Builders of packaging and food machines need an electric rod cylinder: a ready-made linear actuator that pushes, pulls and lifts along one line. It replaces pneumatic cylinders where position and speed must be controlled. We supply these builders, who bolt it to their own frames and run it from their own servo drive. Several cylinders stand side by side on one machine, so a slim, short body matters as much as thrust.

The machine guides the rod's end, takes all side load and keeps the rod from turning. The cylinder must know its position at power-up without a homing move, hold its load when power fails, and survive an overrun at full speed. It is washed down near food.

This is a premium product, though its price must stay within reach of machine builders. The maker is a precision machine shop with sheet metal, welding and assembly departments, and suppliers of castings, forgings, profiles, mouldings, finishes and electrical components.

| Target or limit | Value |
|---|---|
| Yearly volume | 1,000 |
| Stroke | 304.8 mm |
| Thrust, peak / lasting at 40 °C | 1,450 / 1,150 N, both ways |
| Speed | 305 mm/s |
| Load lifted, and held without power | 117 kg |
| Torque on the machine's guide at full thrust | at most 2 N m |
| Travel at lasting thrust | 1,000 km |
| Length, rod in, with its thread | at most 620 mm |
| Width / height with connectors | at most 75 / 120 mm |
| Mass | at most 7 kg |
| Surroundings | 0 to 40 °C, wet, IP67 |
| Supply | 460 V three-phase servo drive, 24 V |
| Front mount | 48 mm pilot, four M5 on 54 × 20 mm |
| Rod thread | M10 × 1.25, male |
| Cables | two M23 connectors, facing the rod |

**Design reasoning**

**What the thrust asks of the motor**

Seals, bush and the rod's own weight may take 200 N, so the nut must give 1,650 N at peak and 1,350 N lasting. Through a 5 mm lead at 90% efficiency:

- peak: 1,650 × 0.005 / (2π × 0.9) = 1.46 N m
- lasting: 1,350 × 0.005 / (2π × 0.9) = 1.19 N m
- speed: 305 / 5 × 60 = 3,660 rpm

A 10 mm lead would double the torque and need about twice the magnets and copper. A 2.5 mm lead would need 7,320 rpm. A sliding screw at 35% efficiency would need 3.1 N m lasting. I take a 15 × 5 mm ball screw, driven directly.

**Where the motor goes**

The motor has a 56 mm stator with a 76 mm stack. With end caps and terminals it is 104 mm long.

| Layout | At the brief's limits | Verdict |
|---|---|---|
| Motor behind the screw | 555.5 + 104 = 660 mm, before any coupling | over 620 mm |
| Motor above, with a belt | 64 + 56 = 120 mm, before housing or connector | no height left |
| Hollow rotor round the screw | nut retracts inside the rotor; 555.5 mm | chosen |

The stator sits near the rear of the travel. The 27 mm nut runs into a 28 mm rotor bore, 0.5 mm clear all round. The nut therefore can't carry an anti-rotation key, and the machine holds the rod.

**Fitting magnets round a nut**

The 38 mm stator bore less a 0.5 mm air gap, a 0.2 mm band and 1.8 mm magnets leaves a 33 mm rotor tube with a 2.5 mm wall. Eight poles keep each flux path small. Half a magnet is 4.9 mm wide, so 0.8 T in the gap gives 0.8 × 4.9 / 2.5 = 1.6 T in the steel.

The rotor reaches about 150 mm ahead of the thrust bearings, and the magnets pull sideways. A 35 × 47 × 7 mm bearing steadies its front end.

**Holding the screw**

A back-to-back pair of 17 × 40 × 12 mm angular contact bearings takes thrust both ways. The screw's 1:10 taper is drawn into the rotor hub by an M10 × 1 nut, wet with thread lock; 15 N m gives 15 / (0.17 × 0.01), about 9 kN.

With a free tip, 376 mm of 12.5 mm core would whirl near 3,800 rpm, too close to 3,660. An acetal guide on the tip runs in the hollow rod and supports it.

At full push with the rod out, 350 mm of screw is in compression. Even with its nut end free it would buckle at about 5 kN. With the motor cut, an overrun can press it with up to 8 kN; there it relies on the bush, which holds the nut's end in line through the rod and raises the limit to about 40 kN.

**Power failure and overrun**

Full thrust drives the screw back with 1,450 × 0.005 / 2π = 1.15 N m. The spring-applied brake holds 1.6 N m. The encoder counts 4,096 turns without a battery; the stroke uses 61.

I estimate 14 J in payload and rotor at full speed. A polyurethane bumper at each end should stop that in 3.5 mm at about 8 kN, below the tie rods' 10 kN. A motor still pushing with 1,650 N adds 1,650 × 0.0035 = 5.8 J, and after 3.5 mm the front washer strikes the head. The bumpers must therefore be softer and have more travel, so that the force stays below what tie rods and taper hold. The rear bumper turns with the rotor, so a needle bearing separates it from the nut; otherwise the nut could screw itself tight.

**A housing for 1,000 a year**

Die castings would need costly tools and their bores would still be machined. An extruded main tube brings its bore and tie-rod channels with it, and the three short sections come from square bar. Four M5 tie rods clamp head, tube and block. At 2.5 N m each gives 2.5 / (0.2 × 0.005) = 2.5 kN.

| Pieces | Material | Process and what it asks |
|---|---|---|
| Main tube | aluminium 6063-T6 | extruded; bored from both ends; painted |
| Front head, bearing block, rear cover | aluminium 6061-T6 | sawn bar, turned or bored, milled; painted |
| Seal retainer, rod end, tie nuts | stainless 303 | turned; free-cutting |
| Thrust tube, tie rods | stainless 304 | drawn tube, threaded and centreless-ground; straight bar, threaded at both ends |
| Rotor tube | steel S355 | drawn tube, bored true and ground |
| Rotor hub, stop washer | 42CrMo4 | turned from heat-treated bar; hub ground |
| Clamp ring, locknut, bearing spacer | C45 | turned, blackened |
| Bearing carrier | aluminium 6061-T6 | turned; outside and seat in one chucking |
| Encoder plate | aluminium 5052-H32 | laser-cut, tapped |
| Tip guide | acetal | turned |
| Bumpers | TPU | moulded plain rings |

Stator, magnets, screw and nut, bearings, brake, encoder, seals and connectors are bought. The ratings of stator, screw, brake and encoder are estimates until their makers confirm them.

**Keeping water out of a breathing body**

The rod changes the enclosed volume on every stroke, and I estimate a suction of 0.2 bar. The rod seal's lips therefore face outward, so suction closes them, and an O-ring between them keeps them shut against grease. A wiper sits ahead of it. O-rings close the housing joints, retainer and connector flanges. Sealant closes the tie-rod channels. A membrane vent evens out slow temperature changes.

**Leads that never move**

The connectors stand 32 mm apart across the body, so the rear one's cable passes the front one. The power harness plugs into a ring on the stator. Brake and thermal leads cross the bearing block through two drilled passages; their plug enters the stator's ring in the last 4 mm as the tube closes, after spigot and dowel have engaged.

**Assembly and service**

1. Fit bearings and clamp ring to the block, then the balanced rotor and its locknut.
2. Draw in the screw, already carrying nut, thrust tube and tip guide; fit the tie rods.
3. Bond bearing carrier and stator into the main tube and plug in the power harness.
4. Slide the tube over the rotor on a guide fixture, which bears the magnets' pull.
5. Add head, tie nuts and rod end, then brake, encoder and cover.

Four screws open the cover to brake and encoder. With the cylinder unbolted, three screws release the retainer, and wiper and seal come off over the rod end. Rotor bearings need a full strip and the fixture.

**Check against the brief**

| Target | Verdict |
|---|---|
| Stroke 304.8 mm | met; 1.5 mm left at the rear stop, 1.2 mm at the front |
| Peak thrust 1,450 N | met by calculation; 1.46 N m of the motor's 4.5 N m peak |
| Lasting thrust 1,150 N at 40 °C | 1.19 of 1.5 N m; heating to be tested |
| Speed 305 mm/s | equals the motor's rated 3,660 rpm, with no margin; smooth running of the screw's tip in its 0.4 mm of play to be tested |
| 117 kg lifted and held | 1,148 N, within lasting thrust; brake 1.6 N m against 0.91 N m; heating to be tested |
| Position at power-up | met; the stroke uses 61 of the encoder's 4,096 turns |
| Overrun at full speed | not shown; with the motor cut, up to 8 kN, by estimate, against 10 kN of clamping at the front and 9 kN of draw in the screw's taper at the rear; bumpers to be redesigned, then tested |
| Guide torque 2 N m | met, 1.46 N m at full thrust |
| 1,000 km | screw: (9.8 / 1.35)³ × 5 km = 1,900 km; bearings, tip guide, bush and seals to be tested |
| Length, width, height | met: 555.5 of 620, 64 of 75 and 105 of 120 mm |
| Mass 7 kg | estimated at 5.2 to 5.9 kg; to be weighed |
| 0 to 40 °C, IP67 | to be tested; IP67 is intended only with the rod at rest; ask the buyer if it must move during washdown |
| 460 V and 24 V supply | met; windings and brake are ordered for it |
| Mount, rod thread, connectors | met: 48 mm pilot, four M5 on 54 × 20 mm; M10 × 1.25; two M23 facing the rod |
| Volume 1,000 | the chosen processes suit it; shop hours to be worked out |
| Price | not costed; needed before release |

Weak spots still open:

- In an overrun with the motor cut, the guide may briefly see up to 8,000 × 0.005 / (2π × 0.9) = 7.1 N m; the buyer must say whether it can bear that.
- There are no limit switches; the drive must limit travel.
- The 304 rod is not hardened and can be scratched; it needs a hard surface that is fit for use near food.
- 303 resists chlorinated cleaners less well than 304; if the buyer uses them, 316L must replace it.
- The open screw pockets need rinsing, or caps if the buyer's hygiene rules forbid them.

design.py (build123d, millimetres) builds the pieces and their assembly, and ends with product, the parts list, where each made piece names the folder of its shop programs. Its other words: bodies: what moves as one, the first standing still; joins: how the copies of a body hold; joints: a tree, each at 0 in the pose drawn; couples: gears, screws, belts and cables; cables: drawn only; order: each copy with the way it comes from, and how far; show: about six seconds of the product at work; stands: false if it is held, hung or bolted down; mounted: what a wall, door or bench holds; in_place: wound, tied or threaded where it sits; carries: the load of its use; yearly: how many are made in a year; spec: the ratings, loads, sizes and flows of such a product; drives: what moves each axis; tools: tool points with their payload; unit: two parts of one bought reducer or screw; tolerances: datums, sizes and fits that matter, by piece. Part 1 of 3:

FILE: design.py
"""Electric rod cylinder, 64 mm frame, 304.8 mm stroke, with a hollow-rotor servo motor round its ball screw.

The rod points to -x and the front face lies at x = 0. A piece on the centre line is built along its own z,
which runs to the rear; its own x is the product's y and its own y points up.
"""
import math

from build123d import *


# Ratings
STROKE = 304.8
LEAD = 5
THRUST = 1450  # N at the rod end, peak
THRUST_WARM = 1150  # N at the rod end, lasting at 40 C
DRAG = 200  # N that the nut gives beyond these, for seal, wiper, bush and the rod's own weight
SPEED = 305  # mm/s

# Shop practice
COARSE = {2.5: 0.45, 3: 0.5, 5: 0.8}  # ISO metric pitches
FINE = 1  # pitch of the bearing and rod threads
SLIP = 0.04  # play of a spigot, off the shaft
BOND, STATOR_BOND = 0.05, 0.1  # glue lines, on the diameter: retaining compound, heat-cured epoxy
BREAK = 0.3  # broken edge
LEAD_IN = 0.5
RELIEF_W, RELIEF_CUT = 2, 1.5  # thread relief: its width, and its depth on the diameter
SPIGOT_ROOM = 1  # beyond the end of a spigot
M2_5, M2_5_CLEAR, M3, M3_CLEAR, M5, M5_CLEAR = 2.5, 2.9, 3, 3.4, 5, 5.5
REAMING = 0.2  # left for a reamer, on the diameter

# Housing: four square sections in line
FRAME, FRAME_R = 64, 4
AXIS_Z = FRAME / 2
HEAD_L, TUBE_L, BLOCK_L, COVER_L = 27, 361, 30, 96
X_TUBE = HEAD_L
X_BLOCK = X_TUBE + TUBE_L
X_COVER = X_BLOCK + BLOCK_L
X_END = X_COVER + COVER_L
SEAM = 0.3  # chamfer round head, block and cover
SPIGOT_D, COVER_SPIGOT_D = 56, 54  # head and block in the tube, block in the cover
CORD, GLAND_DEPTH, GLAND_W = 1.5, 1.15, 2  # O-rings, squeezed 23%
GLAND_AT = 2.5  # from a spigot's shoulder to its groove
O_RING_LEAD = 1  # chamfer of a bore that an O-ring enters
DOWEL_D, DOWEL_L, DOWEL_SLIP, DOWEL_HOLE = 3, 12, 3.2, 7  # one clocks each joint; it is pressed half its length into head or block
TUBE_DOWEL, COVER_DOWEL = (17, 27.5), (-17, 27.5)

# Tie rods and their blind nuts, tightened to 2.5 N m: 10 kN in all.
# The sections' bare end faces and the nuts' heads are bedded in food-grade anaerobic sealant, which keeps water out of the tie rods' channels
TIE_PITCH = 51
POCKET, POCKET_DEPTH, POCKET_R = 16, 7.5, 6
TIE_NUT_AF, TIE_NUT_H, TIE_NUT_TURN = 10, 4, 30
SLEEVE_D, SLEEVE_L, SLEEVE_HOLE, SLEEVE_TAP = 7.5, 14, 7.8, 11
X_TIE, TIE_L, TIE_THREAD, TIE_TAP = 13, 385, 12, 12

# Front head and seal retainer
MOUNT_PITCH = (54, 20)  # face mount, four M5
MOUNT_TAP = 10
RETAINER_D, RETAINER_PROUD, RETAINER_BORE, RETAINER_RIM = 48, 1.5, 30, 0.8
RETAINER_SUNK = 4.5
RETAINER_PCD, RETAINER_ANGLES = 40, (90, 210, 330)
RETAINER_CBORE, RETAINER_CBORE_DEPTH = 6.2, 3.1
RETAINER_TAP = 8.5
HEAD_SPIGOT_L = 17
TUBE_MOUTH = HEAD_SPIGOT_L + SPIGOT_ROOM
WIPER_NOSE_D, WIPER_L = 29.5, 7
WIPER_D, WIPER_BASE = 32, 4
SEAL_D, SEAL_H, SEAL_ROOM = 33, 5, 6.5  # O-ring-loaded U-cup 25 x 33 x 5
SEAL_PINCH, WIPER_PINCH = 0.6, 0.3  # the free lips' oversize, on the diameter
RETAINER_NOSE_D, RETAINER_NOSE_L = 32.8, 1  # enters the seal's seat, inside the retainer's O-ring
FACE_RING, FACE_CORD, FACE_GLAND_D, FACE_GLAND_DEPTH = 33.5, 1, 35.5, 0.75  # that O-ring, inside the circle of screws
LAND_D, LAND_L = 26, 1  # walls between wiper, seal and bush
RETAINER_T = RETAINER_PROUD + RETAINER_SUNK
WIPER_BACK = RETAINER_T - LAND_L
BUSH_D, BUSH_L = 28, 20  # wrapped bush 25 x 28 x 20
X_BUSH = RETAINER_SUNK + SEAL_ROOM + LAND_L
X_BOSS = X_BUSH + BUSH_L

# Front stop: the nut meets a washer on a bumper, which lies in a moat round the bush's boss
# Each bumper gives about 2.3 kN/mm: it stops rotor and payload from full speed (14 J) in 3.5 mm, at about 8 kN.
BOSS_D, MOAT_W, MOAT_DEPTH = 31.8, 6.35, 6.5
FRONT_BUMPER_D, FRONT_BUMPER_BORE, FRONT_BUMPER_T = 40, 32, 10
STOP_SEAT_D, STOP_D, STOP_BORE, STOP_T = 45, 44.85, 25.4, 3
RING_GROOVE_D, RING_GROOVE_W, RING_T = 47.5, 1.85, 1.75  # DIN 472
X_FRONT_BUMPER = X_BOSS - MOAT_DEPTH
X_STOP = X_FRONT_BUMPER + FRONT_BUMPER_T
X_RING = X_STOP + STOP_T

# Rod
ROD_D, ROD_PLAY = 25, 0.03  # f7
ROD_GROUND = ROD_D - ROD_PLAY
X_ROD = -5  # front end of the thrust tube, rod in
ROD_NOSE_D, ROD_NOSE_L = 24.2, 1  # the seals' lead-in, which ends ahead of the wiper's lip
ROD_BORE, ROD_THREAD, ROD_THREAD_L = 21, 22, 15  # M22 x 1 in both ends
ROD_END_L, ROD_END_RIM, FLAT_L, FLATS_AF, TOP_FLAT = 13.5, 1, 12.5, 21, 11.6
STUD_D, STUD_PITCH, STUD_L, STUD_RUN_OUT = 10, 1.25, 23, 2  # M10 x 1.25 for ISO 8139 rod eyes and ISO 8140 clevises
STUD_BLEND = 1.5
PLUG_L, PLUG_BORE = 12, 15  # the rod end's hollow thread in the tube
X_TIP = X_ROD - ROD_END_L - STUD_L

# The main tube's extrusion
TUBE_BORE, TUBE_SKIN, CHANNEL_R = 54.5, 2.5, 1.5
CHANNEL_FROM, CHANNEL_TOP = 22.5, 28.5  # the far upper channel leaves metal for the connector and the dowels

# Motor
STATOR_D, STATOR_BORE, STACK_L, X_STACK = SPIGOT_D, 38, 76, 272
SLOTS, TOOTH_W, TOOTH_TIP, SLOT_MOUTH, YOKE = 12, 5, 1, 2, 3.2
CAP_L, CAP_D, CAP_BORE, CAP_WALL = 10, 52, 40.2, 1  # the end turns are potted in insulating caps
END_TURN_L, END_TURN_D, END_TURN_BORE = CAP_L - CAP_WALL, CAP_D - 2 * CAP_WALL, CAP_BORE + 2 * CAP_WALL
X_TERMINALS = X_STACK + STACK_L + CAP_L
TERMINAL_D, TERMINAL_L, TERMINAL_R = 55, 8, 23.8  # the ring on the rear cap, and the circle of its sockets
MOTOR_ANGLE, SUPPLY_ANGLE, SWITCH_ANGLE = -50, -10, 170  # the phases' socket, the brake supply's, the thermal switch
POLES, MAGNETS_IN_ROW, MAGNET_T, MAGNET_ARC = 8, 2, 1.8, 32  # the arc keeps the magnets from cogging in the slots; the tube under them is their yoke
MAGNET_L = STACK_L / MAGNETS_IN_ROW
AIR_GAP, BAND_T = 0.5, 0.2
ROTOR_OD = STATOR_BORE - 2 * AIR_GAP
ROTOR_D = ROTOR_OD - 2 * (BAND_T + MAGNET_T)  # the magnets' seat
ROTOR_BORE, MAGNET_STOP_D = 28, 34.4  # bored true to the journal: the nut runs in it, and the wall must be even for flux and balance
COLLAR_D, COLLAR_L = 37.6, 12  # stouter than the band and ahead of it: it pilots the rotor through the stator until the journal is in its bearing
ROTOR_NOSE_D, ROTOR_NOSE_L = 34.4, 4
PEG_SLOT_W, PEG_SLOT_DEPTH, PEG_SLOTS = 5, 3, 2  # in the nose: they hold the rotor while its nuts are tightened, and clock the magnets' comb
GUARD_D, GUARD_BORE, GUARD_L = 40, 38, 33  # keeps slack leads off the rotor
SWITCH_SIZE = (4, 9, 3)  # thermal switch in its insulating cap

# Front rotor bearing 61807 in its carrier
FRONT_BEARING = (35, 47, 7)
X_FRONT_BEARING = 251
JOURNAL_PLAY, BEARING_FLOAT = 0.02, 1  # the journal slides into the inner ring, where it is bonded, and lifts the bearing off the carrier's lip
WAVE_OD, WAVE_ID, WAVE_T, WAVE_H = 46.6, 39.2, 0.6, 2.2
SPACER_D, SPACER_BORE, SPACER_T = 46.85, 43, 1.5  # leads the wave washer's force into the outer ring alone
X_CARRIER, LIP_BORE, LIP_L, SKIRT_BORE, CARRIER_GROOVE_D = 241, 44, 1, 53, 49.5
X_WAVE = X_FRONT_BEARING - SPACER_T - WAVE_H
X_CARRIER_RING = X_WAVE - RING_T
CARRIER_STOP, CARRIER_GROOVE = X_CARRIER - X_TUBE, X_CARRIER_RING - X_CARRIER
CARRIER_LIP = X_FRONT_BEARING + FRONT_BEARING[2] + BEARING_FLOAT - X_CARRIER
FRONT_JOURNAL = FRONT_BEARING[0] - JOURNAL_PLAY
X_ROTOR = X_FRONT_BEARING - ROTOR_NOSE_L - 1
ROTOR_COLLAR, ROTOR_MAGNETS = X_FRONT_BEARING + FRONT_BEARING[2] - X_ROTOR, X_STACK - X_ROTOR  # from the rotor's front end

# Sealed thrust bearings 7203 B-2RS, back to back, in the block
THRUST_BEARING = (17, 40, 12)
SHIELD_T = 0.5
X_PAIR = 399
X_PAIR_END = X_PAIR + 2 * THRUST_BEARING[2]
BLOCK_SPIGOT_FRONT, BLOCK_SPIGOT_REAR, BLOCK_BORE = 7, 18, 33
SEAT_FROM, SEAT_TO = X_PAIR - X_BLOCK + 1, X_PAIR_END - X_BLOCK  # the pair stands proud of its seat, for the clamp ring
CLAMP_THREAD, CLAMP_L, CLAMP_BORE, CLAMP_NOSE_D, CLAMP_NOSE_L = 42, 8, 34, 39.5, 1.5
CLAMP_SLOT_W, CLAMP_SLOT_DEPTH, CLAMP_SLOTS = 5, 2, 4
LOCKNUT_AF, LOCKNUT_L = 22, 5  # a standard socket, 30 across, reaches it down the block's bore; 12 N m

# The link: a plug on the block, which enters the stator's terminal ring as the tube goes home
PASSAGE_D, PASSAGE_R, PASSAGE_ANGLES = 3.2, 23.4, (120, 135)  # brake pair, thermal pair
LINK_ANGLE = sum(PASSAGE_ANGLES) / 2
LINK_R, LINK_SPREAD, LINK_W, LINK_T, LINK_TAP, LINK_AIR = 24.3, 22, 5.8, 2, 5.5, 0.8  # its foot: a screw so many degrees to each side, and a gap for air
LINK_NOSE, LINK_L, LINK_DEPTH, LINK_FUNNEL = (3.4, 9), 10, 4, 1  # it enters only after spigot and dowel have
X_LINK = X_BLOCK - BLOCK_SPIGOT_FRONT
TOWER, TOWER_L = (6.2, 12), X_LINK - LINK_L + LINK_DEPTH - X_TERMINALS  # the link's socket

# Keyed plugs with a latch
MOTOR_PLUG, PAIR_PLUG, ENCODER_PLUG = (10.5, 3.6), (6, 3), (10, 4)
SOCKET_DEPTH, SOCKET_WALL, PLUG_KEY = 5, 1, 0.8
LATCH_T, LATCH_GAP, BARB, BARB_L = 0.5, 0.6, 0.3, 1.5

# Rotor hub
X_HUB, HUB_L = 389, 40
HUB_SEAT_D, HUB_SEAT_L, HUB_PRESS = 30, 7, 0.04
HUB_FLANGE_L, HUB_SHOULDER_D = 2, 23
HUB_FLANGE, HUB_SHOULDER = HUB_SEAT_L + HUB_FLANGE_L, X_PAIR - X_HUB  # from the hub's front end
HUB_RELIEF = X_PAIR_END - X_HUB - RELIEF_W - LEAD_IN
TAPER_D, TAPER_L, TAPER = 12.5, 20, 1 / 10  # both cones are ground to gauges: within 0.2 along the axis, 80% contact, true to 0.01
HUB_BORE = TAPER_D - TAPER * TAPER_L
ROTOR_L = X_HUB + HUB_SEAT_L - X_ROTOR

# Rear stop: the nut meets a needle bearing on a bumper, so that the turning rotor can't screw it tight
NEEDLE_BORE, NEEDLE_OD, NEEDLE_D, NEEDLE_L, NEEDLES, RACE_T = 17.1, 29.8, 2, 4, 20, 1  # AXK 1730 between two AS 1730, at the middle of their tolerances
REAR_BUMPER_D, REAR_BUMPER_BORE, REAR_BUMPER_T = 27, 18, 8
HUB_RECESS_D, HUB_RECESS = 27.2, 1  # centres the bumper, which has room to bulge
X_REAR_BUMPER = X_HUB + HUB_RECESS - REAR_BUMPER_T
X_NEEDLES = X_REAR_BUMPER - RACE_T - NEEDLE_D
X_REAR_STOP = X_NEEDLES - RACE_T
BUMPER_SEAT, TAPER_MOUTH = X_REAR_STOP - X_ROTOR, TAPER_D - TAPER * HUB_RECESS

# Ball screw 15 x 5 and its nut
SCREW_D = 15
OVERRUN = 1.5  # between the nut and the rear stop, rod in; 1.2 is left at the front, rod out
NUT_D, NUT_L, NUT_NOSE_L, NUT_AF = 27, 32, 10, 24
X_NUT = X_REAR_STOP - OVERRUN - NUT_L
ROD_L = X_NUT - X_ROD
X_THREAD, THREAD_END = 24, X_REAR_BUMPER + 1
JOURNAL_D, JOURNAL_L = 8, 10.5  # for the tip guide
CLIP_T, CLIP_GROOVE_D, CLIP_GROOVE_W = 0.8, 7.6, 0.9  # DIN 471
GUIDE_D, GUIDE_L, GUIDE_PLAY, VENT_D, VENT_PCD, VENTS = 20.6, 8, 0.1, 2, 14.5, 3  # the guide stays free in the thrust tube's drawn bore when it is hot
DRAW_THREAD, DRAW_NUT_AF, DRAW_NUT_L = 10, 16, 5  # 15 N m draws the taper in with 9 kN, and it then carries 35 N m
DRAW_THREAD_L, X_TAIL = 13, X_HUB + HUB_L + DRAW_NUT_L + 1
TAIL_D, X_TAIL_END = 8, 492
KEY_W, KEY_L, KEY_SUNK, KEY_HUB = 2, 10, 1.2, 1  # DIN 6885 A

# Brake and encoder
X_BRAKE = X_COVER + BLOCK_SPIGOT_REAR
BRAKE_D, BRAKE_L, BRAKE_PCD, BRAKE_TAP = 45, 34, 39, 7.5
BRAKE_ANGLES, STANDOFF_ANGLES = (90, 210, 330), (30, 150, 270)
BRAKE_FLANGE, BRAKE_DISC, BRAKE_ARMATURE, BRAKE_GAP = 3, 4, 3, 0.15
BRAKE_HUB_D, BRAKE_SLEEVE, BRAKE_PILOT_L, BRAKE_PILOT_BORE = 14, 5, 1.5, 24
BRAKE_SOCKET = (22, 45, 25)  # radius, angle and place of its mouth
STANDOFF_L, STANDOFF_AF, STANDOFF_STUD = 8, 5.5, 6
X_PLATE = X_BRAKE + BRAKE_L + STANDOFF_L
PLATE_D, PLATE_T, PLATE_BORE, PLATE_EAR_D = 45, 3.04, 21, 7.5  # stock sheet
ARM_PITCH, ARM_T, ARM_H, ARM_W, ARM_RING_D, ARM_RING_BORE, ARM_PAD = 43, 0.3, 3, 7, 32, 25, 1
X_ENCODER = X_PLATE + PLATE_T + ARM_H + ARM_PAD
ENCODER_D, ENCODER_L, ENCODER_HUB_D = 36, 22, 12
GRIP_D, GRIP_L, GRIP_SLIT, GRIP_SCREW = 18, 6, 1, (6.3, 1.8)  # the slit collar of the encoder's shaft, between the standoffs, and its screw's seat
X_GRIP = X_PLATE - GRIP_L - 0.5
ENCODER_SOCKET = (-21, 3, 10)  # its mouth, which looks down the near side
THERMAL_SOCKET = (20.5, 135, 10)  # radius, angle and place of its mouth

# Rear cover
NOTCH_W, NOTCH_DEPTH = 15, 9
COVER_SCREW = (-27, 14.5)  # the near one
COVER_SCREW_L, COVER_TAP = 100, 15
COVER_BORE, COVER_DEPTH, RECESS_D, COVER_FLOOR = 52, 84, 40, 4
COVER_MOUTH = BLOCK_SPIGOT_REAR + SPIGOT_ROOM
BREATHER_AT, BREATHER_WELL, BREATHER_SUNK = (474, 14), 16, 4.5  # a membrane vent, sunk in the underside; also the port of the leak test
BREATHER_THREAD, BREATHER_PITCH, BREATHER_L, BREATHER_AF, BREATHER_H, BREATHER_BORE = 6, 0.75, 5, 10, 4, 2.5

# M23 elbow connectors: the flange's middle along and across the body
POWER_AT, FEEDBACK_AT = (370, 16), (487, -16)
FLANGE, FLANGE_R, FLANGE_T, FLANGE_PITCH = 26, 3, 2.5, 20
NECK_D, ELBOW_D, ELBOW_AXIS, ELBOW_L = 24, 25.4, 28, 25
RIDGE_W, ELBOW_H, CHEEK = 11.4, 41, 5
SCALLOP_W, SCALLOP_FROM = 7, 7.7
BARREL_D, BARREL_BORE, BARREL_L = 23, 19.5, 18  # M23 x 1 for the cable's plug
BARREL_ROOT = 1
NECK_BLEND = 4
INSERT_L, NECK_BORE, ELBOW_BORE = 12, 18, 13.5
POWER_SUNK, FEEDBACK_SUNK = 11, 15  # the inserts' faces, behind the mouth
POWER_HOLE, FEEDBACK_HOLE, FLANGE_RING = 12, 13, 20  # the harnesses' plugs pass these holes
FLANGE_SCREW_L, FLANGE_TAP = 6, 4.5  # 0.4 N m; blind in the cover, through the tube's wall, where sealant fills the threads
POWER_HOLE_AT, EARTH_AT, STATOR_PIN_AT = (3, -1.5), (-4.5, 3), (-6, -4.5)  # from the power flange's middle, all inside its O-ring
EARTH_TAP, STATOR_PIN_SUNK = 6.5, 0.5
LUG_T, LUG_D, LUG_BARREL, LUG_REACH, LUG_H, LUG_TURN = 0.75, 5.7, 3.3, 5.2, 8, -100  # its barrel stands upright


def polar(radius, angle):
    return radius * math.cos(math.radians(angle)), radius * math.sin(math.radians(angle))


def square(across, high=None):
    """The corners of a rectangle about the origin, counterclockwise."""
    return [(i * across / 2, j * (high or across) / 2) for i, j in ((1, 1), (-1, 1), (-1, -1), (1, -1))]


TIES = square(TIE_PITCH)
MOUNTS = square(*MOUNT_PITCH)
FLANGE_SCREWS = square(FLANGE_PITCH)
RETAINER_SCREWS = [polar(RETAINER_PCD / 2, a) for a in RETAINER_ANGLES]
BRAKE_SCREWS = [polar(BRAKE_PCD / 2, a) for a in BRAKE_ANGLES]
STANDOFFS = [polar(BRAKE_PCD / 2, a) for a in STANDOFF_ANGLES]
ARM_SCREWS = [(ARM_PITCH / 2, 0), (-ARM_PITCH / 2, 0)]
PASSAGES = [polar(PASSAGE_R, a) for a in PASSAGE_ANGLES]
LINK_SCREWS = [polar(LINK_R, LINK_ANGLE + side * LINK_SPREAD) for side in (-1, 1)]
QUARTERS = (0, 90, 180, 270)
COVER_SCREWS = [tuple(Vector(*COVER_SCREW).rotate(Axis.Z, a))[:2] for a in QUARTERS]
UP = (Align.CENTER, Align.CENTER, Align.MIN)
DOWN = (Align.CENTER, Align.CENTER, Align.MAX)


def chamfered(outline):
    """The corners (diameter, z) of a turned outline; a third number chamfers that corner."""
    corners = []
    for k, (d, z, *size) in enumerate(outline):
        for other in (outline[k - 1], outline[(k + 1) % len(outline)]) if size else ():
            way = Vector((other[0] - d) / 2, other[1] - z).normalized() * size[0]
            corners.append((d + 2 * way.X, z + way.Y))
        if not size:
            corners.append((d, z))
    return corners


def half_section(*outline):
    """The sketch to revolve about z."""
    with BuildSketch(Plane.XZ) as sketch:
        with BuildLine():
            Polyline([(d / 2, z) for d, z in chamfered(outline)], close=True)
        make_face()
    return sketch.sketch


def frame_section():
    with BuildSketch() as sketch:
        RectangleRounded(FRAME, FRAME, FRAME_R)
    return sketch.sketch


def groove(d, z, width=GLAND_W, depth=GLAND_DEPTH):
    """A groove round a spigot, from z on; for an O-ring unless its sizes are given."""
    return half_section((d, z), (d, z + width), (d - 2 * depth, z + width), (d - 2 * depth, z))


def drilled(thread, depth):
    """How deep the tap drill goes for a thread of that depth."""
    return depth + 2 * COARSE[thread]


def tapped(thread, depth):
    """Sizes of a blind tapped hole: the thread at its major diameter, and the tap drill beyond it."""
    return dict(radius=(thread - COARSE[thread]) / 2, counter_bore_radius=thread / 2, counter_bore_depth=depth, depth=drilled(thread, depth))


def reamed():
    """Sizes of a blind hole that a dowel is pressed into."""
    return dict(radius=(DOWEL_D - REAMING) / 2, counter_bore_radius=DOWEL_D / 2, counter_bore_depth=DOWEL_HOLE, depth=DOWEL_HOLE + 1)


def hexagon(across):
    with BuildSketch() as sketch:
        RegularPolygon(across / 2, 6, major_radius=False)
    return sketch.sketch


def crown(across, z, way):
    """What a 30 degree chamfer takes off a hexagon's corners at its face z; way points into the metal."""
    return half_section((across, z), (1.5 * across, z), (1.5 * across, z + way * across / 4 * math.tan(math.radians(30))))


def from_front(z, places):
    """Places on a face that looks toward the rod."""
    return [Location((x, y, z), (180, 0, 0)) for x, y in places]


def from_rear(z, places):
    return [Location((x, y, z)) for x, y in places]


def from_top(at, start, places=((0, 0),)):
    """Places round a connector, on the top of the section that begins at x = start."""
    return [Location((at[1] + across, FRAME / 2, at[0] - start + along), (-90, 0, 0)) for along, across in places]


def from_below(at, start):
    return Location((at[1], -FRAME / 2, at[0] - start), (90, 0, 0))


def socket_at(radius, angle, z, forward=False):
    """The mouth of a socket that lies along the axis, with its width round it."""
    return Location((*polar(radius, angle), z), (0, 0, angle + 90)) * Rot(180 if forward else 0, 0, 0)


MOTOR_MOUTH, SUPPLY_MOUTH = (socket_at(TERMINAL_R, angle, TERMINAL_L) for angle in (MOTOR_ANGLE, SUPPLY_ANGLE))
BRAKE_MOUTH, THERMAL_MOUTH = (socket_at(*place, forward=True) for place in (BRAKE_SOCKET, THERMAL_SOCKET))
ENCODER_MOUTH = Location(Plane(ENCODER_SOCKET, x_dir=(0, 0, 1), z_dir=(0, -1, 0)))


# ---------------------------------------------------------------- housing

def make_front_head():
    end = HEAD_L + HEAD_SPIGOT_L
    with BuildPart() as head:
        extrude(frame_section(), amount=HEAD_L)
        chamfer(head.edges().group_by(Axis.Z)[-1], SEAM)
        with BuildSketch():  # open pockets for the tie nuts
            with Locations(square(FRAME)):
                RectangleRounded(2 * POCKET, 2 * POCKET, POCKET_R)
        extrude(amount=POCKET_DEPTH, mode=Mode.SUBTRACT)
        revolve(half_section((0, HEAD_L), (SPIGOT_D - SLIP, HEAD_L), (SPIGOT_D - SLIP, end, LEAD_IN), (0, end)))
        revolve(groove(SPIGOT_D, HEAD_L + GLAND_AT), mode=Mode.SUBTRACT)
        revolve(half_section(  # seats of retainer, O-ring, rod seal, bush and stop washer
            (0, 0), (RETAINER_D + 2 * BREAK, 0), (RETAINER_D, BREAK), (RETAINER_D, RETAINER_SUNK),
            (FACE_GLAND_D, RETAINER_SUNK), (FACE_GLAND_D, RETAINER_SUNK + FACE_GLAND_DEPTH), (SEAL_D, RETAINER_SUNK + FACE_GLAND_DEPTH, BREAK),
            (SEAL_D, X_BUSH - LAND_L), (LAND_D, X_BUSH - LAND_L), (LAND_D, X_BUSH), (BUSH_D, X_BUSH), (BUSH_D, X_BOSS, LEAD_IN), (STOP_SEAT_D, X_BOSS),
            (STOP_SEAT_D, end - LEAD_IN), (STOP_SEAT_D + 2 * LEAD_IN, end), (0, end)), mode=Mode.SUBTRACT)
        revolve(groove(BOSS_D + 2 * MOAT_W, X_FRONT_BUMPER, MOAT_DEPTH, MOAT_W), mode=Mode.SUBTRACT)
        with Locations((0, 0, X_RING)):
            Cylinder(RING_GROOVE_D / 2, RING_GROOVE_W, align=UP, mode=Mode.SUBTRACT)
        with Locations(TIES):
            Hole(SLEEVE_HOLE / 2)
        with Locations(from_front(0, MOUNTS)):
            CounterBoreHole(**tapped(M5, MOUNT_TAP))
        with Locations(from_front(RETAINER_SUNK, RETAINER_SCREWS)):
            CounterBoreHole(**tapped(M3, RETAINER_TAP))
        with Locations(from_rear(HEAD_L, [TUBE_DOWEL])):
            CounterBoreHole(**reamed())
    return head.part


def tube_section():
    """The extrusion: a round bore, and a channel for a tie rod in each corner."""
    inside = FRAME - 2 * TUBE_SKIN
    with BuildSketch() as channels:
        Rectangle(inside, inside)
        Circle(FRAME / 2, mode=Mode.SUBTRACT)
        Rectangle(CHANNEL_FROM, FRAME, align=Align.MIN, mode=Mode.SUBTRACT)
        with Locations((0, CHANNEL_TOP)):
            Rectangle(FRAME, FRAME, align=Align.MIN, mode=Mode.SUBTRACT)
        fillet(channels.vertices(), CHANNEL_R)
    with BuildSketch() as section:
        add(frame_section())
        Circle(TUBE_BORE / 2, mode=Mode.SUBTRACT)
        add(channels.sketch, mode=Mode.SUBTRACT)
    return section.sketch


def make_main_tube():
    with BuildPart() as tube:
        extrude(tube_section(), amount=TUBE_L)
        revolve(half_section((0, 0), (SPIGOT_D + O_RING_LEAD, 0), (SPIGOT_D, O_RING_LEAD), (SPIGOT_D, TUBE_MOUTH), (0, TUBE_MOUTH)), mode=Mode.SUBTRACT)
        revolve(half_section(  # one bore for the bearing carrier, the stator and the block's spigot
            (0, CARRIER_STOP), (SPIGOT_D, CARRIER_STOP), (SPIGOT_D, TUBE_L - O_RING_LEAD), (SPIGOT_D + O_RING_LEAD, TUBE_L), (0, TUBE_L)), mode=Mode.SUBTRACT)
        with Locations(from_top(POWER_AT, X_TUBE, [POWER_HOLE_AT])):
            CounterSinkHole(POWER_HOLE / 2, POWER_HOLE / 2 + BREAK, FRAME / 4, counter_sink_angle=90)
        with Locations(from_top(POWER_AT, X_TUBE, [STATOR_PIN_AT])):
            Hole(DOWEL_D / 2, FRAME / 4)
        with Locations(from_top(POWER_AT, X_TUBE, [EARTH_AT])):
            CounterBoreHole(**tapped(M3, EARTH_TAP))
        with Locations(from_top(POWER_AT, X_TUBE, FLANGE_SCREWS)):
            Hole(M2_5 / 2, (FRAME - TIE_PITCH) / 2)
        with Locations(from_front(0, [TUBE_DOWEL]) + from_rear(TUBE_L, [TUBE_DOWEL])):
            Hole(DOWEL_SLIP / 2, DOWEL_HOLE)
    return tube.part


def make_bearing_block():
    front, rear = -BLOCK_SPIGOT_FRONT, BLOCK_L + BLOCK_SPIGOT_REAR
    with BuildPart() as block:
        extrude(frame_section(), amount=BLOCK_L)
        ends = block.edges().group_by(Axis.Z)
        chamfer(ends[0] + ends[-1], SEAM)
        revolve(half_section((0, front), (SPIGOT_D - SLIP, front, LEAD_IN), (SPIGOT_D - SLIP, 0), (0, 0)))
        revolve(half_section((0, BLOCK_L), (COVER_SPIGOT_D - SLIP, BLOCK_L), (COVER_SPIGOT_D - SLIP, rear, LEAD_IN), (0, rear)))
        revolve(groove(SPIGOT_D, -GLAND_AT - GLAND_W), mode=Mode.SUBTRACT)
        revolve(groove(COVER_SPIGOT_D, BLOCK_L + GLAND_AT), mode=Mode.SUBTRACT)
        revolve(half_section(  # the clamp ring's thread and its relief, the bearings' seat, room for the nuts
            (0, front), (CLAMP_THREAD, front), (CLAMP_THREAD, SEAT_FROM), (THRUST_BEARING[1], SEAT_FROM, LEAD_IN), (THRUST_BEARING[1], SEAT_TO),
            (BLOCK_BORE, SEAT_TO), (BLOCK_BORE, rear - BREAK), (BLOCK_BORE + 2 * BREAK, rear), (0, rear)), mode=Mode.SUBTRACT)
        with Locations(from_front(front, PASSAGES) + from_rear(rear, PASSAGES)):
            CounterSinkHole(PASSAGE_D / 2, PASSAGE_D / 2 + BREAK, counter_sink_angle=90)
        with Locations(from_front(0, TIES)):
            CounterBoreHole(**tapped(M5, TIE_TAP))
        with Locations(from_front(front, LINK_SCREWS)):
            CounterBoreHole(**tapped(M2_5, LINK_TAP))
        with Locations(from_front(0, [TUBE_DOWEL]) + from_rear(BLOCK_L, [COVER_DOWEL])):
            CounterBoreHole(**reamed())
        with Locations(from_rear(BLOCK_L, COVER_SCREWS)):
            CounterBoreHole(**tapped(M5, COVER_TAP))
        with Locations(from_rear(rear, BRAKE_SCREWS)):
            CounterBoreHole(**tapped(M3, BRAKE_TAP))
    return block.part


def make_rear_cover():
    with BuildPart() as cover:
        extrude(frame_section(), amount=COVER_L)
        chamfer(cover.edges().group_by(Axis.Z)[0], SEAM)
        revolve(half_section(
            (0, 0), (COVER_SPIGOT_D + O_RING_LEAD, 0), (COVER_SPIGOT_D, O_RING_LEAD), (COVER_SPIGOT_D, COVER_MOUTH), (COVER_BORE, COVER_MOUTH),
            (COVER_BORE, COVER_DEPTH), (RECESS_D, COVER_DEPTH), (RECESS_D, COVER_L - COVER_FLOOR), (0, COVER_L - COVER_FLOOR)), mode=Mode.SUBTRACT)
        with BuildSketch(Plane.XY.offset(COVER_L)):  # an open notch for each screw's head
            with PolarLocations(0, len(QUARTERS)):
                with Locations((COVER_SCREW[0] - NOTCH_W / 2, COVER_SCREW[1])):
                    SlotCenterToCenter(NOTCH_W, NOTCH_W)
        extrude(amount=-NOTCH_DEPTH, mode=Mode.SUBTRACT)
        with Locations(COVER_SCREWS):
            Hole(M5_CLEAR / 2)
        with Locations(from_top(FEEDBACK_AT, X_COVER)):
            Hole(FEEDBACK_HOLE / 2, FRAME / 3)
        with Locations(from_top(FEEDBACK_AT, X_COVER, FLANGE_SCREWS)):
            CounterBoreHole(**tapped(M2_5, FLANGE_TAP))
        with Locations(from_front(0, [COVER_DOWEL])):
            Hole(DOWEL_SLIP / 2, DOWEL_HOLE)
        with Locations(from_below(BREATHER_AT, X_COVER)):
            CounterBoreHole(BREATHER_THREAD / 2, BREATHER_WELL / 2, BREATHER_SUNK, FRAME / 4)
    return cover.part


def make_seal_retainer():
    """The wiper lies in a closed groove, whose back wall also closes the rod seal's seat."""
    back = RETAINER_T + RETAINER_NOSE_L
    with BuildPart() as retainer:
        revolve(half_section(
            (RETAINER_BORE, 0, LEAD_IN), (RETAINER_D - SLIP, 0, RETAINER_RIM), (RETAINER_D - SLIP, RETAINER_T, BREAK),
            (RETAINER_NOSE_D, RETAINER_T), (RETAINER_NOSE_D, back, BREAK), (LAND_D, back), (LAND_D, WIPER_BACK),
            (WIPER_D, WIPER_BACK), (WIPER_D, WIPER_BACK - WIPER_BASE), (RETAINER_BORE, WIPER_BACK - WIPER_BASE)))
        with Locations(from_front(0, RETAINER_SCREWS)):
            CounterBoreHole(M3_CLEAR / 2, RETAINER_CBORE / 2, RETAINER_CBORE_DEPTH)
    return retainer.part


def make_tie_rod():
    with BuildPart() as rod:
        Cylinder(M5 / 2, TIE_L, align=UP)
        chamfer(rod.edges().filter_by(GeomType.CIRCLE), LEAD_IN)
    return rod.part


def make_tie_nut():
    end = TIE_NUT_H + SLEEVE_L
    with BuildPart() as nut:
        extrude(hexagon(TIE_NUT_AF), amount=TIE_NUT_H)
        revolve(crown(TIE_NUT_AF, 0, 1), mode=Mode.SUBTRACT)
        revolve(half_section((0, TIE_NUT_H), (SLEEVE_D, TIE_NUT_H), (SLEEVE_D, end, BREAK), (0, end)))
        with Locations((0, 0, end)):
            CounterBoreHole(**tapped(M5, SLEEVE_TAP))
    return nut.part


def make_bearing_carrier():
    """The bearing comes out toward the rod; the skirt passes over the front end turns, and the stator's stack seats on it."""
    end = X_STACK - X_CARRIER
    with BuildPart() as carrier:
        revolve(half_section(
            (FRONT_BEARING[1], 0, LEAD_IN), (SPIGOT_D - BOND, 0, BREAK), (SPIGOT_D - BOND, end), (SKIRT_BORE, end), (SKIRT_BORE, CARRIER_LIP + LIP_L),
            (LIP_BORE, CARRIER_LIP + LIP_L), (LIP_BORE, CARRIER_LIP), (FRONT_BEARING[1], CARRIER_LIP)))
        with Locations((0, 0, CARRIER_GROOVE)):
            Cylinder(CARRIER_GROOVE_D / 2, RING_GROOVE_W, align=UP, mode=Mode.SUBTRACT)
    return carrier.part


def make_bearing_spacer():
    with BuildPart() as spacer:
        Cylinder(SPACER_D / 2, SPACER_T, align=UP)
        Hole(SPACER_BORE / 2)
    return spacer.part


def make_clamp_ring():
    with BuildPart() as ring:
        revolve(half_section(
            (CLAMP_BORE, 0, BREAK), (CLAMP_THREAD, 0, LEAD_IN), (CLAMP_THREAD, CLAMP_L - CLAMP_NOSE_L, LEAD_IN),
            (CLAMP_NOSE_D, CLAMP_L - CLAMP_NOSE_L), (CLAMP_NOSE_D, CLAMP_L), (CLAMP_BORE, CLAMP_L, BREAK)))
        with BuildSketch():  # for a peg spanner
            with PolarLocations(CLAMP_THREAD / 2, CLAMP_SLOTS):
                Rectangle(CLAMP_THREAD / 2, CLAMP_SLOT_W)
        extrude(amount=CLAMP_SLOT_DEPTH, mode=Mode.SUBTRACT)
    return ring.part


def make_encoder_plate():
    with BuildPart() as plate:
        with BuildSketch():
            Circle(PLATE_D / 2)
            SlotCenterToCenter(ARM_PITCH, PLATE_EAR_D)
            Circle(PLATE_BORE / 2, mode=Mode.SUBTRACT)
        extrude(amount=PLATE_T)
        with Locations(STANDOFFS):
            Hole(M3_CLEAR / 2)
        with Locations(ARM_SCREWS):
            Hole(M3 / 2)
    return plate.part


def make_front_bumper():
    with BuildPart() as bumper:
        Cylinder(FRONT_BUMPER_D / 2, FRONT_BUMPER_T, align=UP)
        Hole(FRONT_BUMPER_BORE / 2)
    return bumper.part


def make_stop_washer():
    with BuildPart() as washer:
        Cylinder(STOP_D / 2, STOP_T, align=UP)
        Hole(STOP_BORE / 2)
    return washer.part


# ---------------------------------------------------------------- rotor

def make_rotor_tube():
    with BuildPart() as tube:
        revolve(half_section(
            (ROTOR_BORE, 0, LEAD_IN), (ROTOR_NOSE_D, 0, LEAD_IN), (ROTOR_NOSE_D, ROTOR_NOSE_L - 1), (FRONT_JOURNAL, ROTOR_NOSE_L),
            (FRONT_JOURNAL, ROTOR_COLLAR), (COLLAR_D, ROTOR_COLLAR, BREAK), (COLLAR_D, ROTOR_COLLAR + COLLAR_L),
            (MAGNET_STOP_D, ROTOR_COLLAR + COLLAR_L), (MAGNET_STOP_D, ROTOR_MAGNETS), (ROTOR_D, ROTOR_MAGNETS),
            (ROTOR_D, ROTOR_L, BREAK), (HUB_SEAT_D, ROTOR_L, BREAK), (HUB_SEAT_D, BUMPER_SEAT), (ROTOR_BORE, BUMPER_SEAT)))
        with PolarLocations(ROTOR_NOSE_D / 2, PEG_SLOTS):
            Box(ROTOR_NOSE_D / 2, PEG_SLOT_W, PEG_SLOT_DEPTH, align=UP, mode=Mode.SUBTRACT)
    return tube.part


def make_rotor_hub():
    journal, seat = THRUST_BEARING[0], HUB_SEAT_D + HUB_PRESS
    with BuildPart() as hub:
        revolve(half_section(
            (TAPER_MOUTH, HUB_RECESS), (HUB_RECESS_D, HUB_RECESS), (HUB_RECESS_D, 0), (seat, 0, LEAD_IN), (seat, HUB_SEAT_L), (ROTOR_D, HUB_SEAT_L), (ROTOR_D, HUB_FLANGE, BREAK),
            (HUB_SHOULDER_D, HUB_FLANGE), (HUB_SHOULDER_D, HUB_SHOULDER), (journal, HUB_SHOULDER), (journal, HUB_L, LEAD_IN),
            (HUB_BORE, HUB_L), (HUB_BORE, TAPER_L)))
        revolve(groove(journal, HUB_RELIEF, RELIEF_W, RELIEF_CUT / 2), mode=Mode.SUBTRACT)
    return hub.part


def make_bearing_locknut():
    with BuildPart() as nut:
        extrude(hexagon(LOCKNUT_AF), amount=LOCKNUT_L)
        revolve(crown(LOCKNUT_AF, 0, 1), mode=Mode.SUBTRACT)
        revolve(crown(LOCKNUT_AF, LOCKNUT_L, -1), mode=Mode.SUBTRACT)
        Hole(THRUST_BEARING[0] / 2)
    return nut.part


def make_rear_bumper():
    with BuildPart() as bumper:
        Cylinder(REAR_BUMPER_D / 2, REAR_BUMPER_T, align=UP)
        Hole(REAR_BUMPER_BORE / 2)
    return bumper.part


def make_tip_guide():
    with BuildPart() as guide:
        bore, length = JOURNAL_D + GUIDE_PLAY, GUIDE_L - GUIDE_PLAY
        revolve(half_section((bore, 0), (GUIDE_D, 0, LEAD_IN), (GUIDE_D, length, LEAD_IN), (bore, length)))
        with PolarLocations(VENT_PCD / 2, VENTS):  # air and grease pass as the rod moves
            Hole(VENT_D / 2)
    return guide.part


# ---------------------------------------------------------------- rod

def make_thrust_tube():
    with BuildPart() as tube:
        revolve(half_section(
            (ROD_THREAD, 0), (ROD_NOSE_D, 0), (ROD_GROUND, ROD_NOSE_L), (ROD_GROUND, ROD_L, LEAD_IN), (ROD_THREAD, ROD_L),
            (ROD_THREAD, ROD_L - ROD_THREAD_L), (ROD_BORE, ROD_L - ROD_THREAD_L), (ROD_BORE, ROD_THREAD_L), (ROD_THREAD, ROD_THREAD_L)))
    return tube.part


def make_rod_end():
    """Built about the face that seats on the thrust tube."""
    neck = ROD_THREAD - RELIEF_CUT
    with BuildPart() as end:
        revolve(half_section(
            (0, -ROD_END_L - STUD_L), (STUD_D, -ROD_END_L - STUD_L, LEAD_IN), (STUD_D, -ROD_END_L), (ROD_GROUND, -ROD_END_L, ROD_END_RIM), (ROD_GROUND, 0),
            (neck, 0), (neck, RELIEF_W), (ROD_THREAD, RELIEF_W), (ROD_THREAD, PLUG_L, LEAD_IN), (PLUG_BORE, PLUG_L), (PLUG_BORE, 0), (0, 0)))
        fillet(end.edges().filter_by(GeomType.CIRCLE).filter_by_position(Axis.Z, -ROD_END_L, -ROD_END_L).sort_by(SortBy.RADIUS)[0], STUD_BLEND)
        with BuildSketch(Plane.XY.offset(-ROD_END_L)):  # two spanner flats, and a shallow one on top
            Rectangle(2 * ROD_D, 2 * ROD_D)
            with Locations((0, TOP_FLAT)):
                Rectangle(FLATS_AF, ROD_D, align=(Align.CENTER, Align.MAX), mode=Mode.SUBTRACT)
        extrude(amount=FLAT_L, mode=Mode.SUBTRACT)
    return end.part


# ---------------------------------------------------------------- bought: motor

def slot_section():
    """The stator's slots, between parallel teeth."""
    with BuildSketch() as slots:
        Circle(STATOR_D / 2 - YOKE)
        Circle(STATOR_BORE / 2 + TOOTH_TIP, mode=Mode.SUBTRACT)
        with PolarLocations(STATOR_D / 2, SLOTS, start_angle=180 / SLOTS):
            Rectangle(STATOR_D / 2, TOOTH_W, mode=Mode.SUBTRACT)
    return slots.sketch


def make_stator_stack():
    with BuildPart() as stack:
        with BuildSketch():
            Circle((STATOR_D - STATOR_BOND) / 2)
            Circle(STATOR_BORE / 2, mode=Mode.SUBTRACT)
            add(slot_section(), mode=Mode.SUBTRACT)
            with PolarLocations(STATOR_BORE / 2, SLOTS):
                Rectangle(3 * TOOTH_TIP, SLOT_MOUTH, mode=Mode.SUBTRACT)
        extrude(amount=STACK_L)
    return stack.part


def make_stator_winding():
    with BuildPart() as winding:
        extrude(slot_section(), amount=STACK_L)
        for face, tip in ((0, -END_TURN_L), (STACK_L, STACK_L + END_TURN_L)):
            revolve(half_section((END_TURN_BORE, face), (END_TURN_D, face), (END_TURN_D, tip), (END_TURN_BORE, tip)))
    return winding.part


def make_end_turn_cap():
    """Solid insulation between the end turns and carrier, tube, rotor and thermal switch; built about the stack's face."""
    with BuildPart() as cap:
        revolve(half_section(
            (CAP_BORE, 0), (END_TURN_BORE, 0), (END_TURN_BORE, END_TURN_L), (END_TURN_D, END_TURN_L), (END_TURN_D, 0), (CAP_D, 0),
            (CAP_D, CAP_L, BREAK), (CAP_BORE, CAP_L, BREAK)))
    return cap.part


def make_terminal_ring():
    """Potted onto the rear cap. The winding's ends run in it to the motor's socket, and the brake pair from its socket to the link's."""
    with BuildPart() as ring:
        revolve(half_section((CAP_BORE, 0), (TERMINAL_D, 0, LEAD_IN), (TERMINAL_D, TERMINAL_L), (CAP_BORE, TERMINAL_L)))
        with Locations(Location((*polar(TERMINAL_R, LINK_ANGLE), TOWER_L), (0, 0, LINK_ANGLE))):
            Box(*TOWER, TOWER_L, align=DOWN)
            Box(*LINK_NOSE, LINK_DEPTH + 1, align=DOWN, mode=Mode.SUBTRACT)
        top = ring.faces().sort_by(Axis.Z)[-1]
        chamfer(top.inner_wires()[0].edges(), LINK_FUNNEL)
        for mouth, size in ((MOTOR_MOUTH, MOTOR_PLUG), (SUPPLY_MOUTH, PAIR_PLUG)):
            add(mouth * socket_room(size), mode=Mode.SUBTRACT)
        with Locations(Location(polar(PASSAGE_R, SWITCH_ANGLE), SWITCH_ANGLE)):  # window for the thermal switch
            Box(SWITCH_SIZE[0] + 0.5, SWITCH_SIZE[1] + 0.5, TERMINAL_L, align=UP, mode=Mode.SUBTRACT)
        with Locations((POWER_AT[1] + STATOR_PIN_AT[1], FRAME / 2, TERMINAL_L)):  # slot for the pin that clocks the stator
            Box(DOWEL_D + 0.1, DOWEL_L + 1, TERMINAL_L - 2, align=(Align.CENTER, Align.MAX, Align.MAX), mode=Mode.SUBTRACT)
    return ring.part


def make_magnet():
    with BuildPart() as magnet:
        section = half_section((ROTOR_D, 0), (ROTOR_D + 2 * MAGNET_T, 0), (ROTOR_D + 2 * MAGNET_T, MAGNET_L), (ROTOR_D, MAGNET_L))
        revolve(section, revolution_arc=MAGNET_ARC)
    return magnet.part


def make_magnet_band():
    with BuildPart() as band:
        Cylinder(ROTOR_OD / 2, STACK_L, align=UP)
        Hole(ROTOR_OD / 2 - BAND_T)
    return band.part


def make_lead_guard():
    with BuildPart() as guard:
        revolve(half_section((GUARD_BORE, 0), (GUARD_D, 0), (GUARD_D, GUARD_L), (GUARD_BORE, GUARD_L, LEAD_IN)))
    return guard.part


def make_thermal_switch():
    with BuildPart() as switch:
        Box(*SWITCH_SIZE, align=UP)
        fillet(switch.edges().filter_by(Axis.Z), 1)
    return switch.part


# ---------------------------------------------------------------- bought: ball screw

def make_ball_screw():
    """With its ends finished to the drawing; z is the product's x."""
    tip, clip = X_THREAD - JOURNAL_L, X_THREAD - GUIDE_L
    with BuildPart() as screw:
        revolve(half_section(
            (0, tip), (JOURNAL_D, tip, LEAD_IN), (JOURNAL_D, clip - CLIP_GROOVE_W), (CLIP_GROOVE_D, clip - CLIP_GROOVE_W),
            (CLIP_GROOVE_D, clip), (JOURNAL_D, clip), (JOURNAL_D, X_THREAD), (SCREW_D, X_THREAD, 1), (SCREW_D, THREAD_END, 1),
            (TAPER_D, THREAD_END), (TAPER_D, X_HUB), (HUB_BORE + TAPER, X_HUB + TAPER_L - 1), (DRAW_THREAD, X_HUB + TAPER_L - 1),
            (DRAW_THREAD, X_TAIL, LEAD_IN), (TAIL_D, X_TAIL), (TAIL_D, X_TAIL_END, LEAD_IN), (0, X_TAIL_END)))
        with BuildSketch(Plane((0, TAIL_D / 2 - KEY_SUNK, X_BRAKE + BRAKE_FLANGE + KEY_L / 2), x_dir=(0, 0, 1), z_dir=(0, 1, 0))):
            SlotOverall(KEY_L, KEY_W)
        extrude(amount=KEY_W, mode=Mode.SUBTRACT)
    return screw.part


def make_ball_nut():
    """Flangeless, with internal returns and a threaded nose; built about its shoulder."""
    neck, bore = ROD_THREAD - RELIEF_CUT, SCREW_D
    with BuildPart() as nut:
        revolve(half_section(
            (bore, -NUT_NOSE_L), (ROD_THREAD, -NUT_NOSE_L, LEAD_IN), (ROD_THREAD, -RELIEF_W), (neck, -RELIEF_W), (neck, 0),
            (NUT_D, 0), (NUT_D, NUT_L, LEAD_IN), (bore, NUT_L)))
        with Locations((0, 0, NUT_L)):  # spanner flats
            with GridLocations(NUT_AF + NUT_D, 0, 2, 1):
                Box(NUT_D, NUT_D, NUT_NOSE_L, align=DOWN, mode=Mode.SUBTRACT)
    return nut.part


# ---------------------------------------------------------------- bought: bearings

def ball_d(size):
    return 0.28 * (size[1] - size[0])


def make_bearing_ring(size, outer, angular=False):
    """The outer ring carries a seal or shield at each side. An angular contact bearing has its shoulder on the side z = width."""
    bore, outside, width = size
    pitch, ball = (bore + outside) / 2, ball_d(size)
    seat, land = (outside, pitch + 0.6 * ball) if outer else (bore, pitch - 0.6 * ball)
    with BuildPart() as ring:
        revolve(half_section((seat, 0, LEAD_IN), (seat, width, LEAD_IN), (land, width), (land, 0)))
        with Locations((0, 0, width / 2)):
            Torus(pitch / 2, 0.505 * ball, mode=Mode.SUBTRACT)
        if outer and angular:
            Cylinder(pitch / 2 + 0.45 * ball, width / 2, align=UP, mode=Mode.SUBTRACT)
        if outer:
            for z in (SHIELD_T, width - 2 * SHIELD_T):
                revolve(groove(pitch + ball, z, SHIELD_T, 0.8 * ball - 0.05))
    return ring.part

def make_bearing_balls(size, count):
    pitch, ball, middle = (size[0] + size[1]) / 2, ball_d(size), size[2] / 2
    with BuildPart() as balls:
        revolve(half_section(  # the cage
            (pitch - 0.3 * ball, middle), (pitch + 0.3 * ball, middle), (pitch + 0.3 * ball, middle + 0.6 * ball), (pitch - 0.3 * ball, middle + 0.6 * ball)))
        with Locations((0, 0, middle)):
            with PolarLocations(pitch / 2, count):
                Sphere(ball / 2)
    return balls.part


def make_wave_washer():
    wave = (WAVE_H - WAVE_T) / 2
    rims = [Edge.make_spline([(*polar(d / 2, a), wave + wave * math.cos(math.radians(3 * a))) for a in range(0, 360, 10)], periodic=True) for d in (WAVE_ID, WAVE_OD)]
    with BuildPart() as washer:
        extrude(Face.make_surface_from_curves(*rims), amount=WAVE_T, dir=(0, 0, 1))
    return washer.part


def make_needle_cage():
    with BuildPart() as cage:
        revolve(groove(NEEDLE_OD, NEEDLE_D / 4, NEEDLE_D / 2, (NEEDLE_OD - NEEDLE_BORE) / 2))
        with Locations((0, 0, NEEDLE_D / 2)):
            with PolarLocations((NEEDLE_OD + NEEDLE_BORE) / 4, NEEDLES):
                Cylinder(NEEDLE_D / 2, NEEDLE_L, rotation=(0, 90, 0))
    return cage.part


def make_needle_race():
    with BuildPart() as race:
        Cylinder(NEEDLE_OD / 2, RACE_T, align=UP)
        Hole(NEEDLE_BORE / 2)
    return race.part


def make_rod_bush():
    with BuildPart() as bush:
        revolve(half_section((ROD_D, 0, BREAK), (BUSH_D, 0, LEAD_IN), (BUSH_D, BUSH_L, LEAD_IN), (ROD_D, BUSH_L, BREAK)))
        with Locations((BUSH_D / 2, 0)):  # its joint, out of the loaded side
            Box(BUSH_D, 0.3, BUSH_L, align=UP, mode=Mode.SUBTRACT)
    return bush.part


# ---------------------------------------------------------------- bought: seals

def make_rod_seal():
    """Built from its heel to its lips. These face the outside, so that suction closes them and the rod enters from the heel;
    the O-ring between them keeps them shut against grease and pressure from within."""
    middle, waist, lip = (ROD_D + SEAL_D) / 2, SEAL_H / 2, 0.7 * SEAL_H
    inside, outside = ROD_D - SEAL_PINCH, SEAL_D + SEAL_PINCH
    with BuildPart() as seal:
        revolve(half_section(
            (ROD_D + BREAK, 0), (SEAL_D - BREAK, 0), (SEAL_D - BREAK, waist), (outside, lip), (outside, SEAL_H, LEAD_IN), (middle + 2, SEAL_H),
            (middle, waist), (middle - 2, SEAL_H), (inside, SEAL_H, LEAD_IN), (inside, lip), (ROD_D + BREAK, waist)))
        with Locations((0, 0, SEAL_H - 1)):
            Torus(middle / 2, 0.9)
    return seal.part


def make_rod_wiper():
    """Built from its lip to its back."""
    base = WIPER_L - WIPER_BASE
    with BuildPart() as wiper:
        revolve(half_section(
            (ROD_D - WIPER_PINCH, 0), (ROD_D + 2, 0), (WIPER_NOSE_D, 1.5), (WIPER_NOSE_D, base), (WIPER_D + WIPER_PINCH, base), (WIPER_D + WIPER_PINCH, WIPER_L),
            (ROD_D + 1, WIPER_L), (ROD_D + 1, base)))
    return wiper.part


def make_o_ring(bore, cord=CORD):
    with BuildPart() as ring:
        Torus((bore + cord) / 2, cord / 2)
    return ring.part


def make_breather():
    """Built about the face that seats; the membrane lies under its cap"""
    with BuildPart() as breather:
        extrude(hexagon(BREATHER_AF), amount=BREATHER_H)
        revolve(crown(BREATHER_AF, BREATHER_H, -1), mode=Mode.SUBTRACT)
        revolve(half_section((BREATHER_BORE, 0), (BREATHER_BORE, -BREATHER_L), (BREATHER_THREAD, -BREATHER_L, LEAD_IN), (BREATHER_THREAD, 0)))
    return breather.part


# ---------------------------------------------------------------- bought: brake and encoder

def make_brake_body():
    """Flange, spacer sleeves and coil body; built about the mounting face."""
    coil = BRAKE_FLANGE + BRAKE_DISC + BRAKE_ARMATURE + BRAKE_GAP
    with BuildPart() as body:
        revolve(half_section(
            (BRAKE_PILOT_BORE, -BRAKE_PILOT_L), (BLOCK_BORE - SLIP, -BRAKE_PILOT_L, BREAK), (BLOCK_BORE - SLIP, 0), (BRAKE_D, 0), (BRAKE_D, BRAKE_FLANGE),
            (BRAKE_HUB_D + 2, BRAKE_FLANGE), (BRAKE_HUB_D + 2, 0), (BRAKE_PILOT_BORE, 0)))
        with Locations(BRAKE_SCREWS):
            Cylinder(BRAKE_SLEEVE / 2, coil, align=UP)
        revolve(half_section((BRAKE_HUB_D + 2, coil), (BRAKE_D, coil), (BRAKE_D, BRAKE_L, BREAK), (BRAKE_HUB_D + 2, BRAKE_L)))
        with Locations(BRAKE_SCREWS):
            Hole(M3_CLEAR / 2)
        with Locations(from_rear(BRAKE_L, STANDOFFS)):
            CounterBoreHole(**tapped(M3, BRAKE_TAP))
        with Locations(BRAKE_MOUTH):  # the coil's socket, half sunk in the rim, and the plug's way to it
            Box(*socket_size(PAIR_PLUG), align=DOWN)
            Box(*socket_size(PAIR_PLUG)[:2], 2 * SOCKET_DEPTH + 1, align=UP, mode=Mode.SUBTRACT)
        add(BRAKE_MOUTH * socket_room(PAIR_PLUG), mode=Mode.SUBTRACT)
    return body.part


def make_brake_armature():
    with BuildPart() as armature:
        Cylinder(BRAKE_D / 2 - 0.5, BRAKE_ARMATURE, align=UP)
        Hole(BRAKE_HUB_D / 2 + 1)
        with Locations(BRAKE_SCREWS):  # it slides on the sleeves
            Hole(BRAKE_SLEEVE / 2 + 0.2)
    return armature.part


def make_brake_disc():
    with BuildPart() as disc:
        Cylinder((BRAKE_PCD - BRAKE_SLEEVE) / 2 - 1, BRAKE_DISC, align=UP)
        Cylinder(BRAKE_HUB_D / 2, KEY_L, align=UP)
        Hole(TAIL_D / 2)
        Box(KEY_W, TAIL_D / 2 + KEY_HUB, KEY_L, align=(Align.CENTER, Align.MIN, Align.MIN), mode=Mode.SUBTRACT)
    return disc.part


def make_encoder_housing():
    """It stands on two pads, a quarter turn from the torque arm's feet. The thermal pair passes through it, from the small socket to the large one."""
    with BuildPart() as housing:
        revolve(half_section(
            (ENCODER_HUB_D + 0.1, 0), (ENCODER_D, 0, LEAD_IN), (ENCODER_D, ENCODER_L, 1), (ENCODER_HUB_D + 0.1, ENCODER_L)))
        with PolarLocations((ARM_RING_D + ARM_RING_BORE) / 4, 2, start_angle=90):
            Cylinder(M3 / 2, ARM_PAD, align=DOWN)
        for mouth, size in ((ENCODER_MOUTH, ENCODER_PLUG), (THERMAL_MOUTH, PAIR_PLUG)):
            width, high, length = socket_size(size)
            with Locations(mouth * Pos(0, -high / 2)):
                Box(width, 2 * high, length, align=DOWN)
            add(mouth * socket_room(size), mode=Mode.SUBTRACT)
    return housing.part


def make_encoder_shaft():
    """Hollow right through: it slides along the tail to where the torque arm puts it, and its slit collar is tightened last."""
    length = X_ENCODER + ENCODER_L - X_GRIP - 1
    with BuildPart() as shaft:
        revolve(half_section(
            (TAIL_D, 0, BREAK), (GRIP_D, 0, BREAK), (GRIP_D, GRIP_L), (ENCODER_HUB_D, GRIP_L), (ENCODER_HUB_D, length), (TAIL_D, length)))
        Box(GRIP_D, GRIP_SLIT, GRIP_L + GRIP_SLIT, align=(Align.MIN, Align.CENTER, Align.MIN), mode=Mode.SUBTRACT)
        with Locations((0, 0, GRIP_L)):  # a cross cut frees the jaws
            Box(GRIP_D, GRIP_D, GRIP_SLIT, align=(Align.MIN, Align.CENTER, Align.MIN), mode=Mode.SUBTRACT)
        with Locations(Location((*GRIP_SCREW, GRIP_L / 2), (-90, 0, 0))):
            CounterBoreHole(M2_5 / 2, M2_5_CLEAR / 2, GRIP_SCREW[1], GRIP_D)
            Cylinder(M2_5 - 0.1, GRIP_D, align=UP, mode=Mode.SUBTRACT)
    return shaft.part


def make_torque_arm():
    """The encoder's spring ring: stiff against turning; along the axis its four free quarters give about 5 N/mm."""
    leg, foot = ENCODER_D / 2 + ARM_T, (ARM_PITCH + ARM_W) / 2
    with BuildPart() as arm:
        with BuildSketch(Plane.XZ):
            with BuildLine():
                Polyline((0, ARM_H), (leg, ARM_H), (leg, ARM_T), (foot, ARM_T), (foot, 0), (leg - ARM_T, 0), (leg - ARM_T, ARM_H - ARM_T), (0, ARM_H - ARM_T), close=True)
            make_face()
            mirror(about=Plane.YZ)
        extrude(amount=ARM_W / 2, both=True)
        with Locations((0, 0, ARM_H)):
            Cylinder(ARM_RING_D / 2, ARM_T, align=DOWN)
        Hole(ARM_RING_BORE / 2)
        with Locations(ARM_SCREWS):
            Hole(M3_CLEAR / 2)
    return arm.part


# ---------------------------------------------------------------- bought: connectors

def plug_section(size):
    """One cut corner keys a plug."""
    with BuildSketch() as section:
        Rectangle(*size)
        chamfer(section.vertices().group_by(Axis.X)[0].sort_by(Axis.Y)[0], PLUG_KEY)
    return section.sketch


def socket_size(size):
    return size[0] + 2 * SOCKET_WALL, size[1] + 2 * SOCKET_WALL, SOCKET_DEPTH + SOCKET_WALL


def socket_room(size):
    """What a socket leaves free for its plug and the latch's barb, from its mouth down."""
    with BuildPart() as room:
        extrude(plug_section(size), amount=-SOCKET_DEPTH)
        with Locations((size[0] / 2, 0, -SOCKET_WALL)):
            Box(2 * BARB, size[1], BARB_L, align=DOWN)
    return room.part
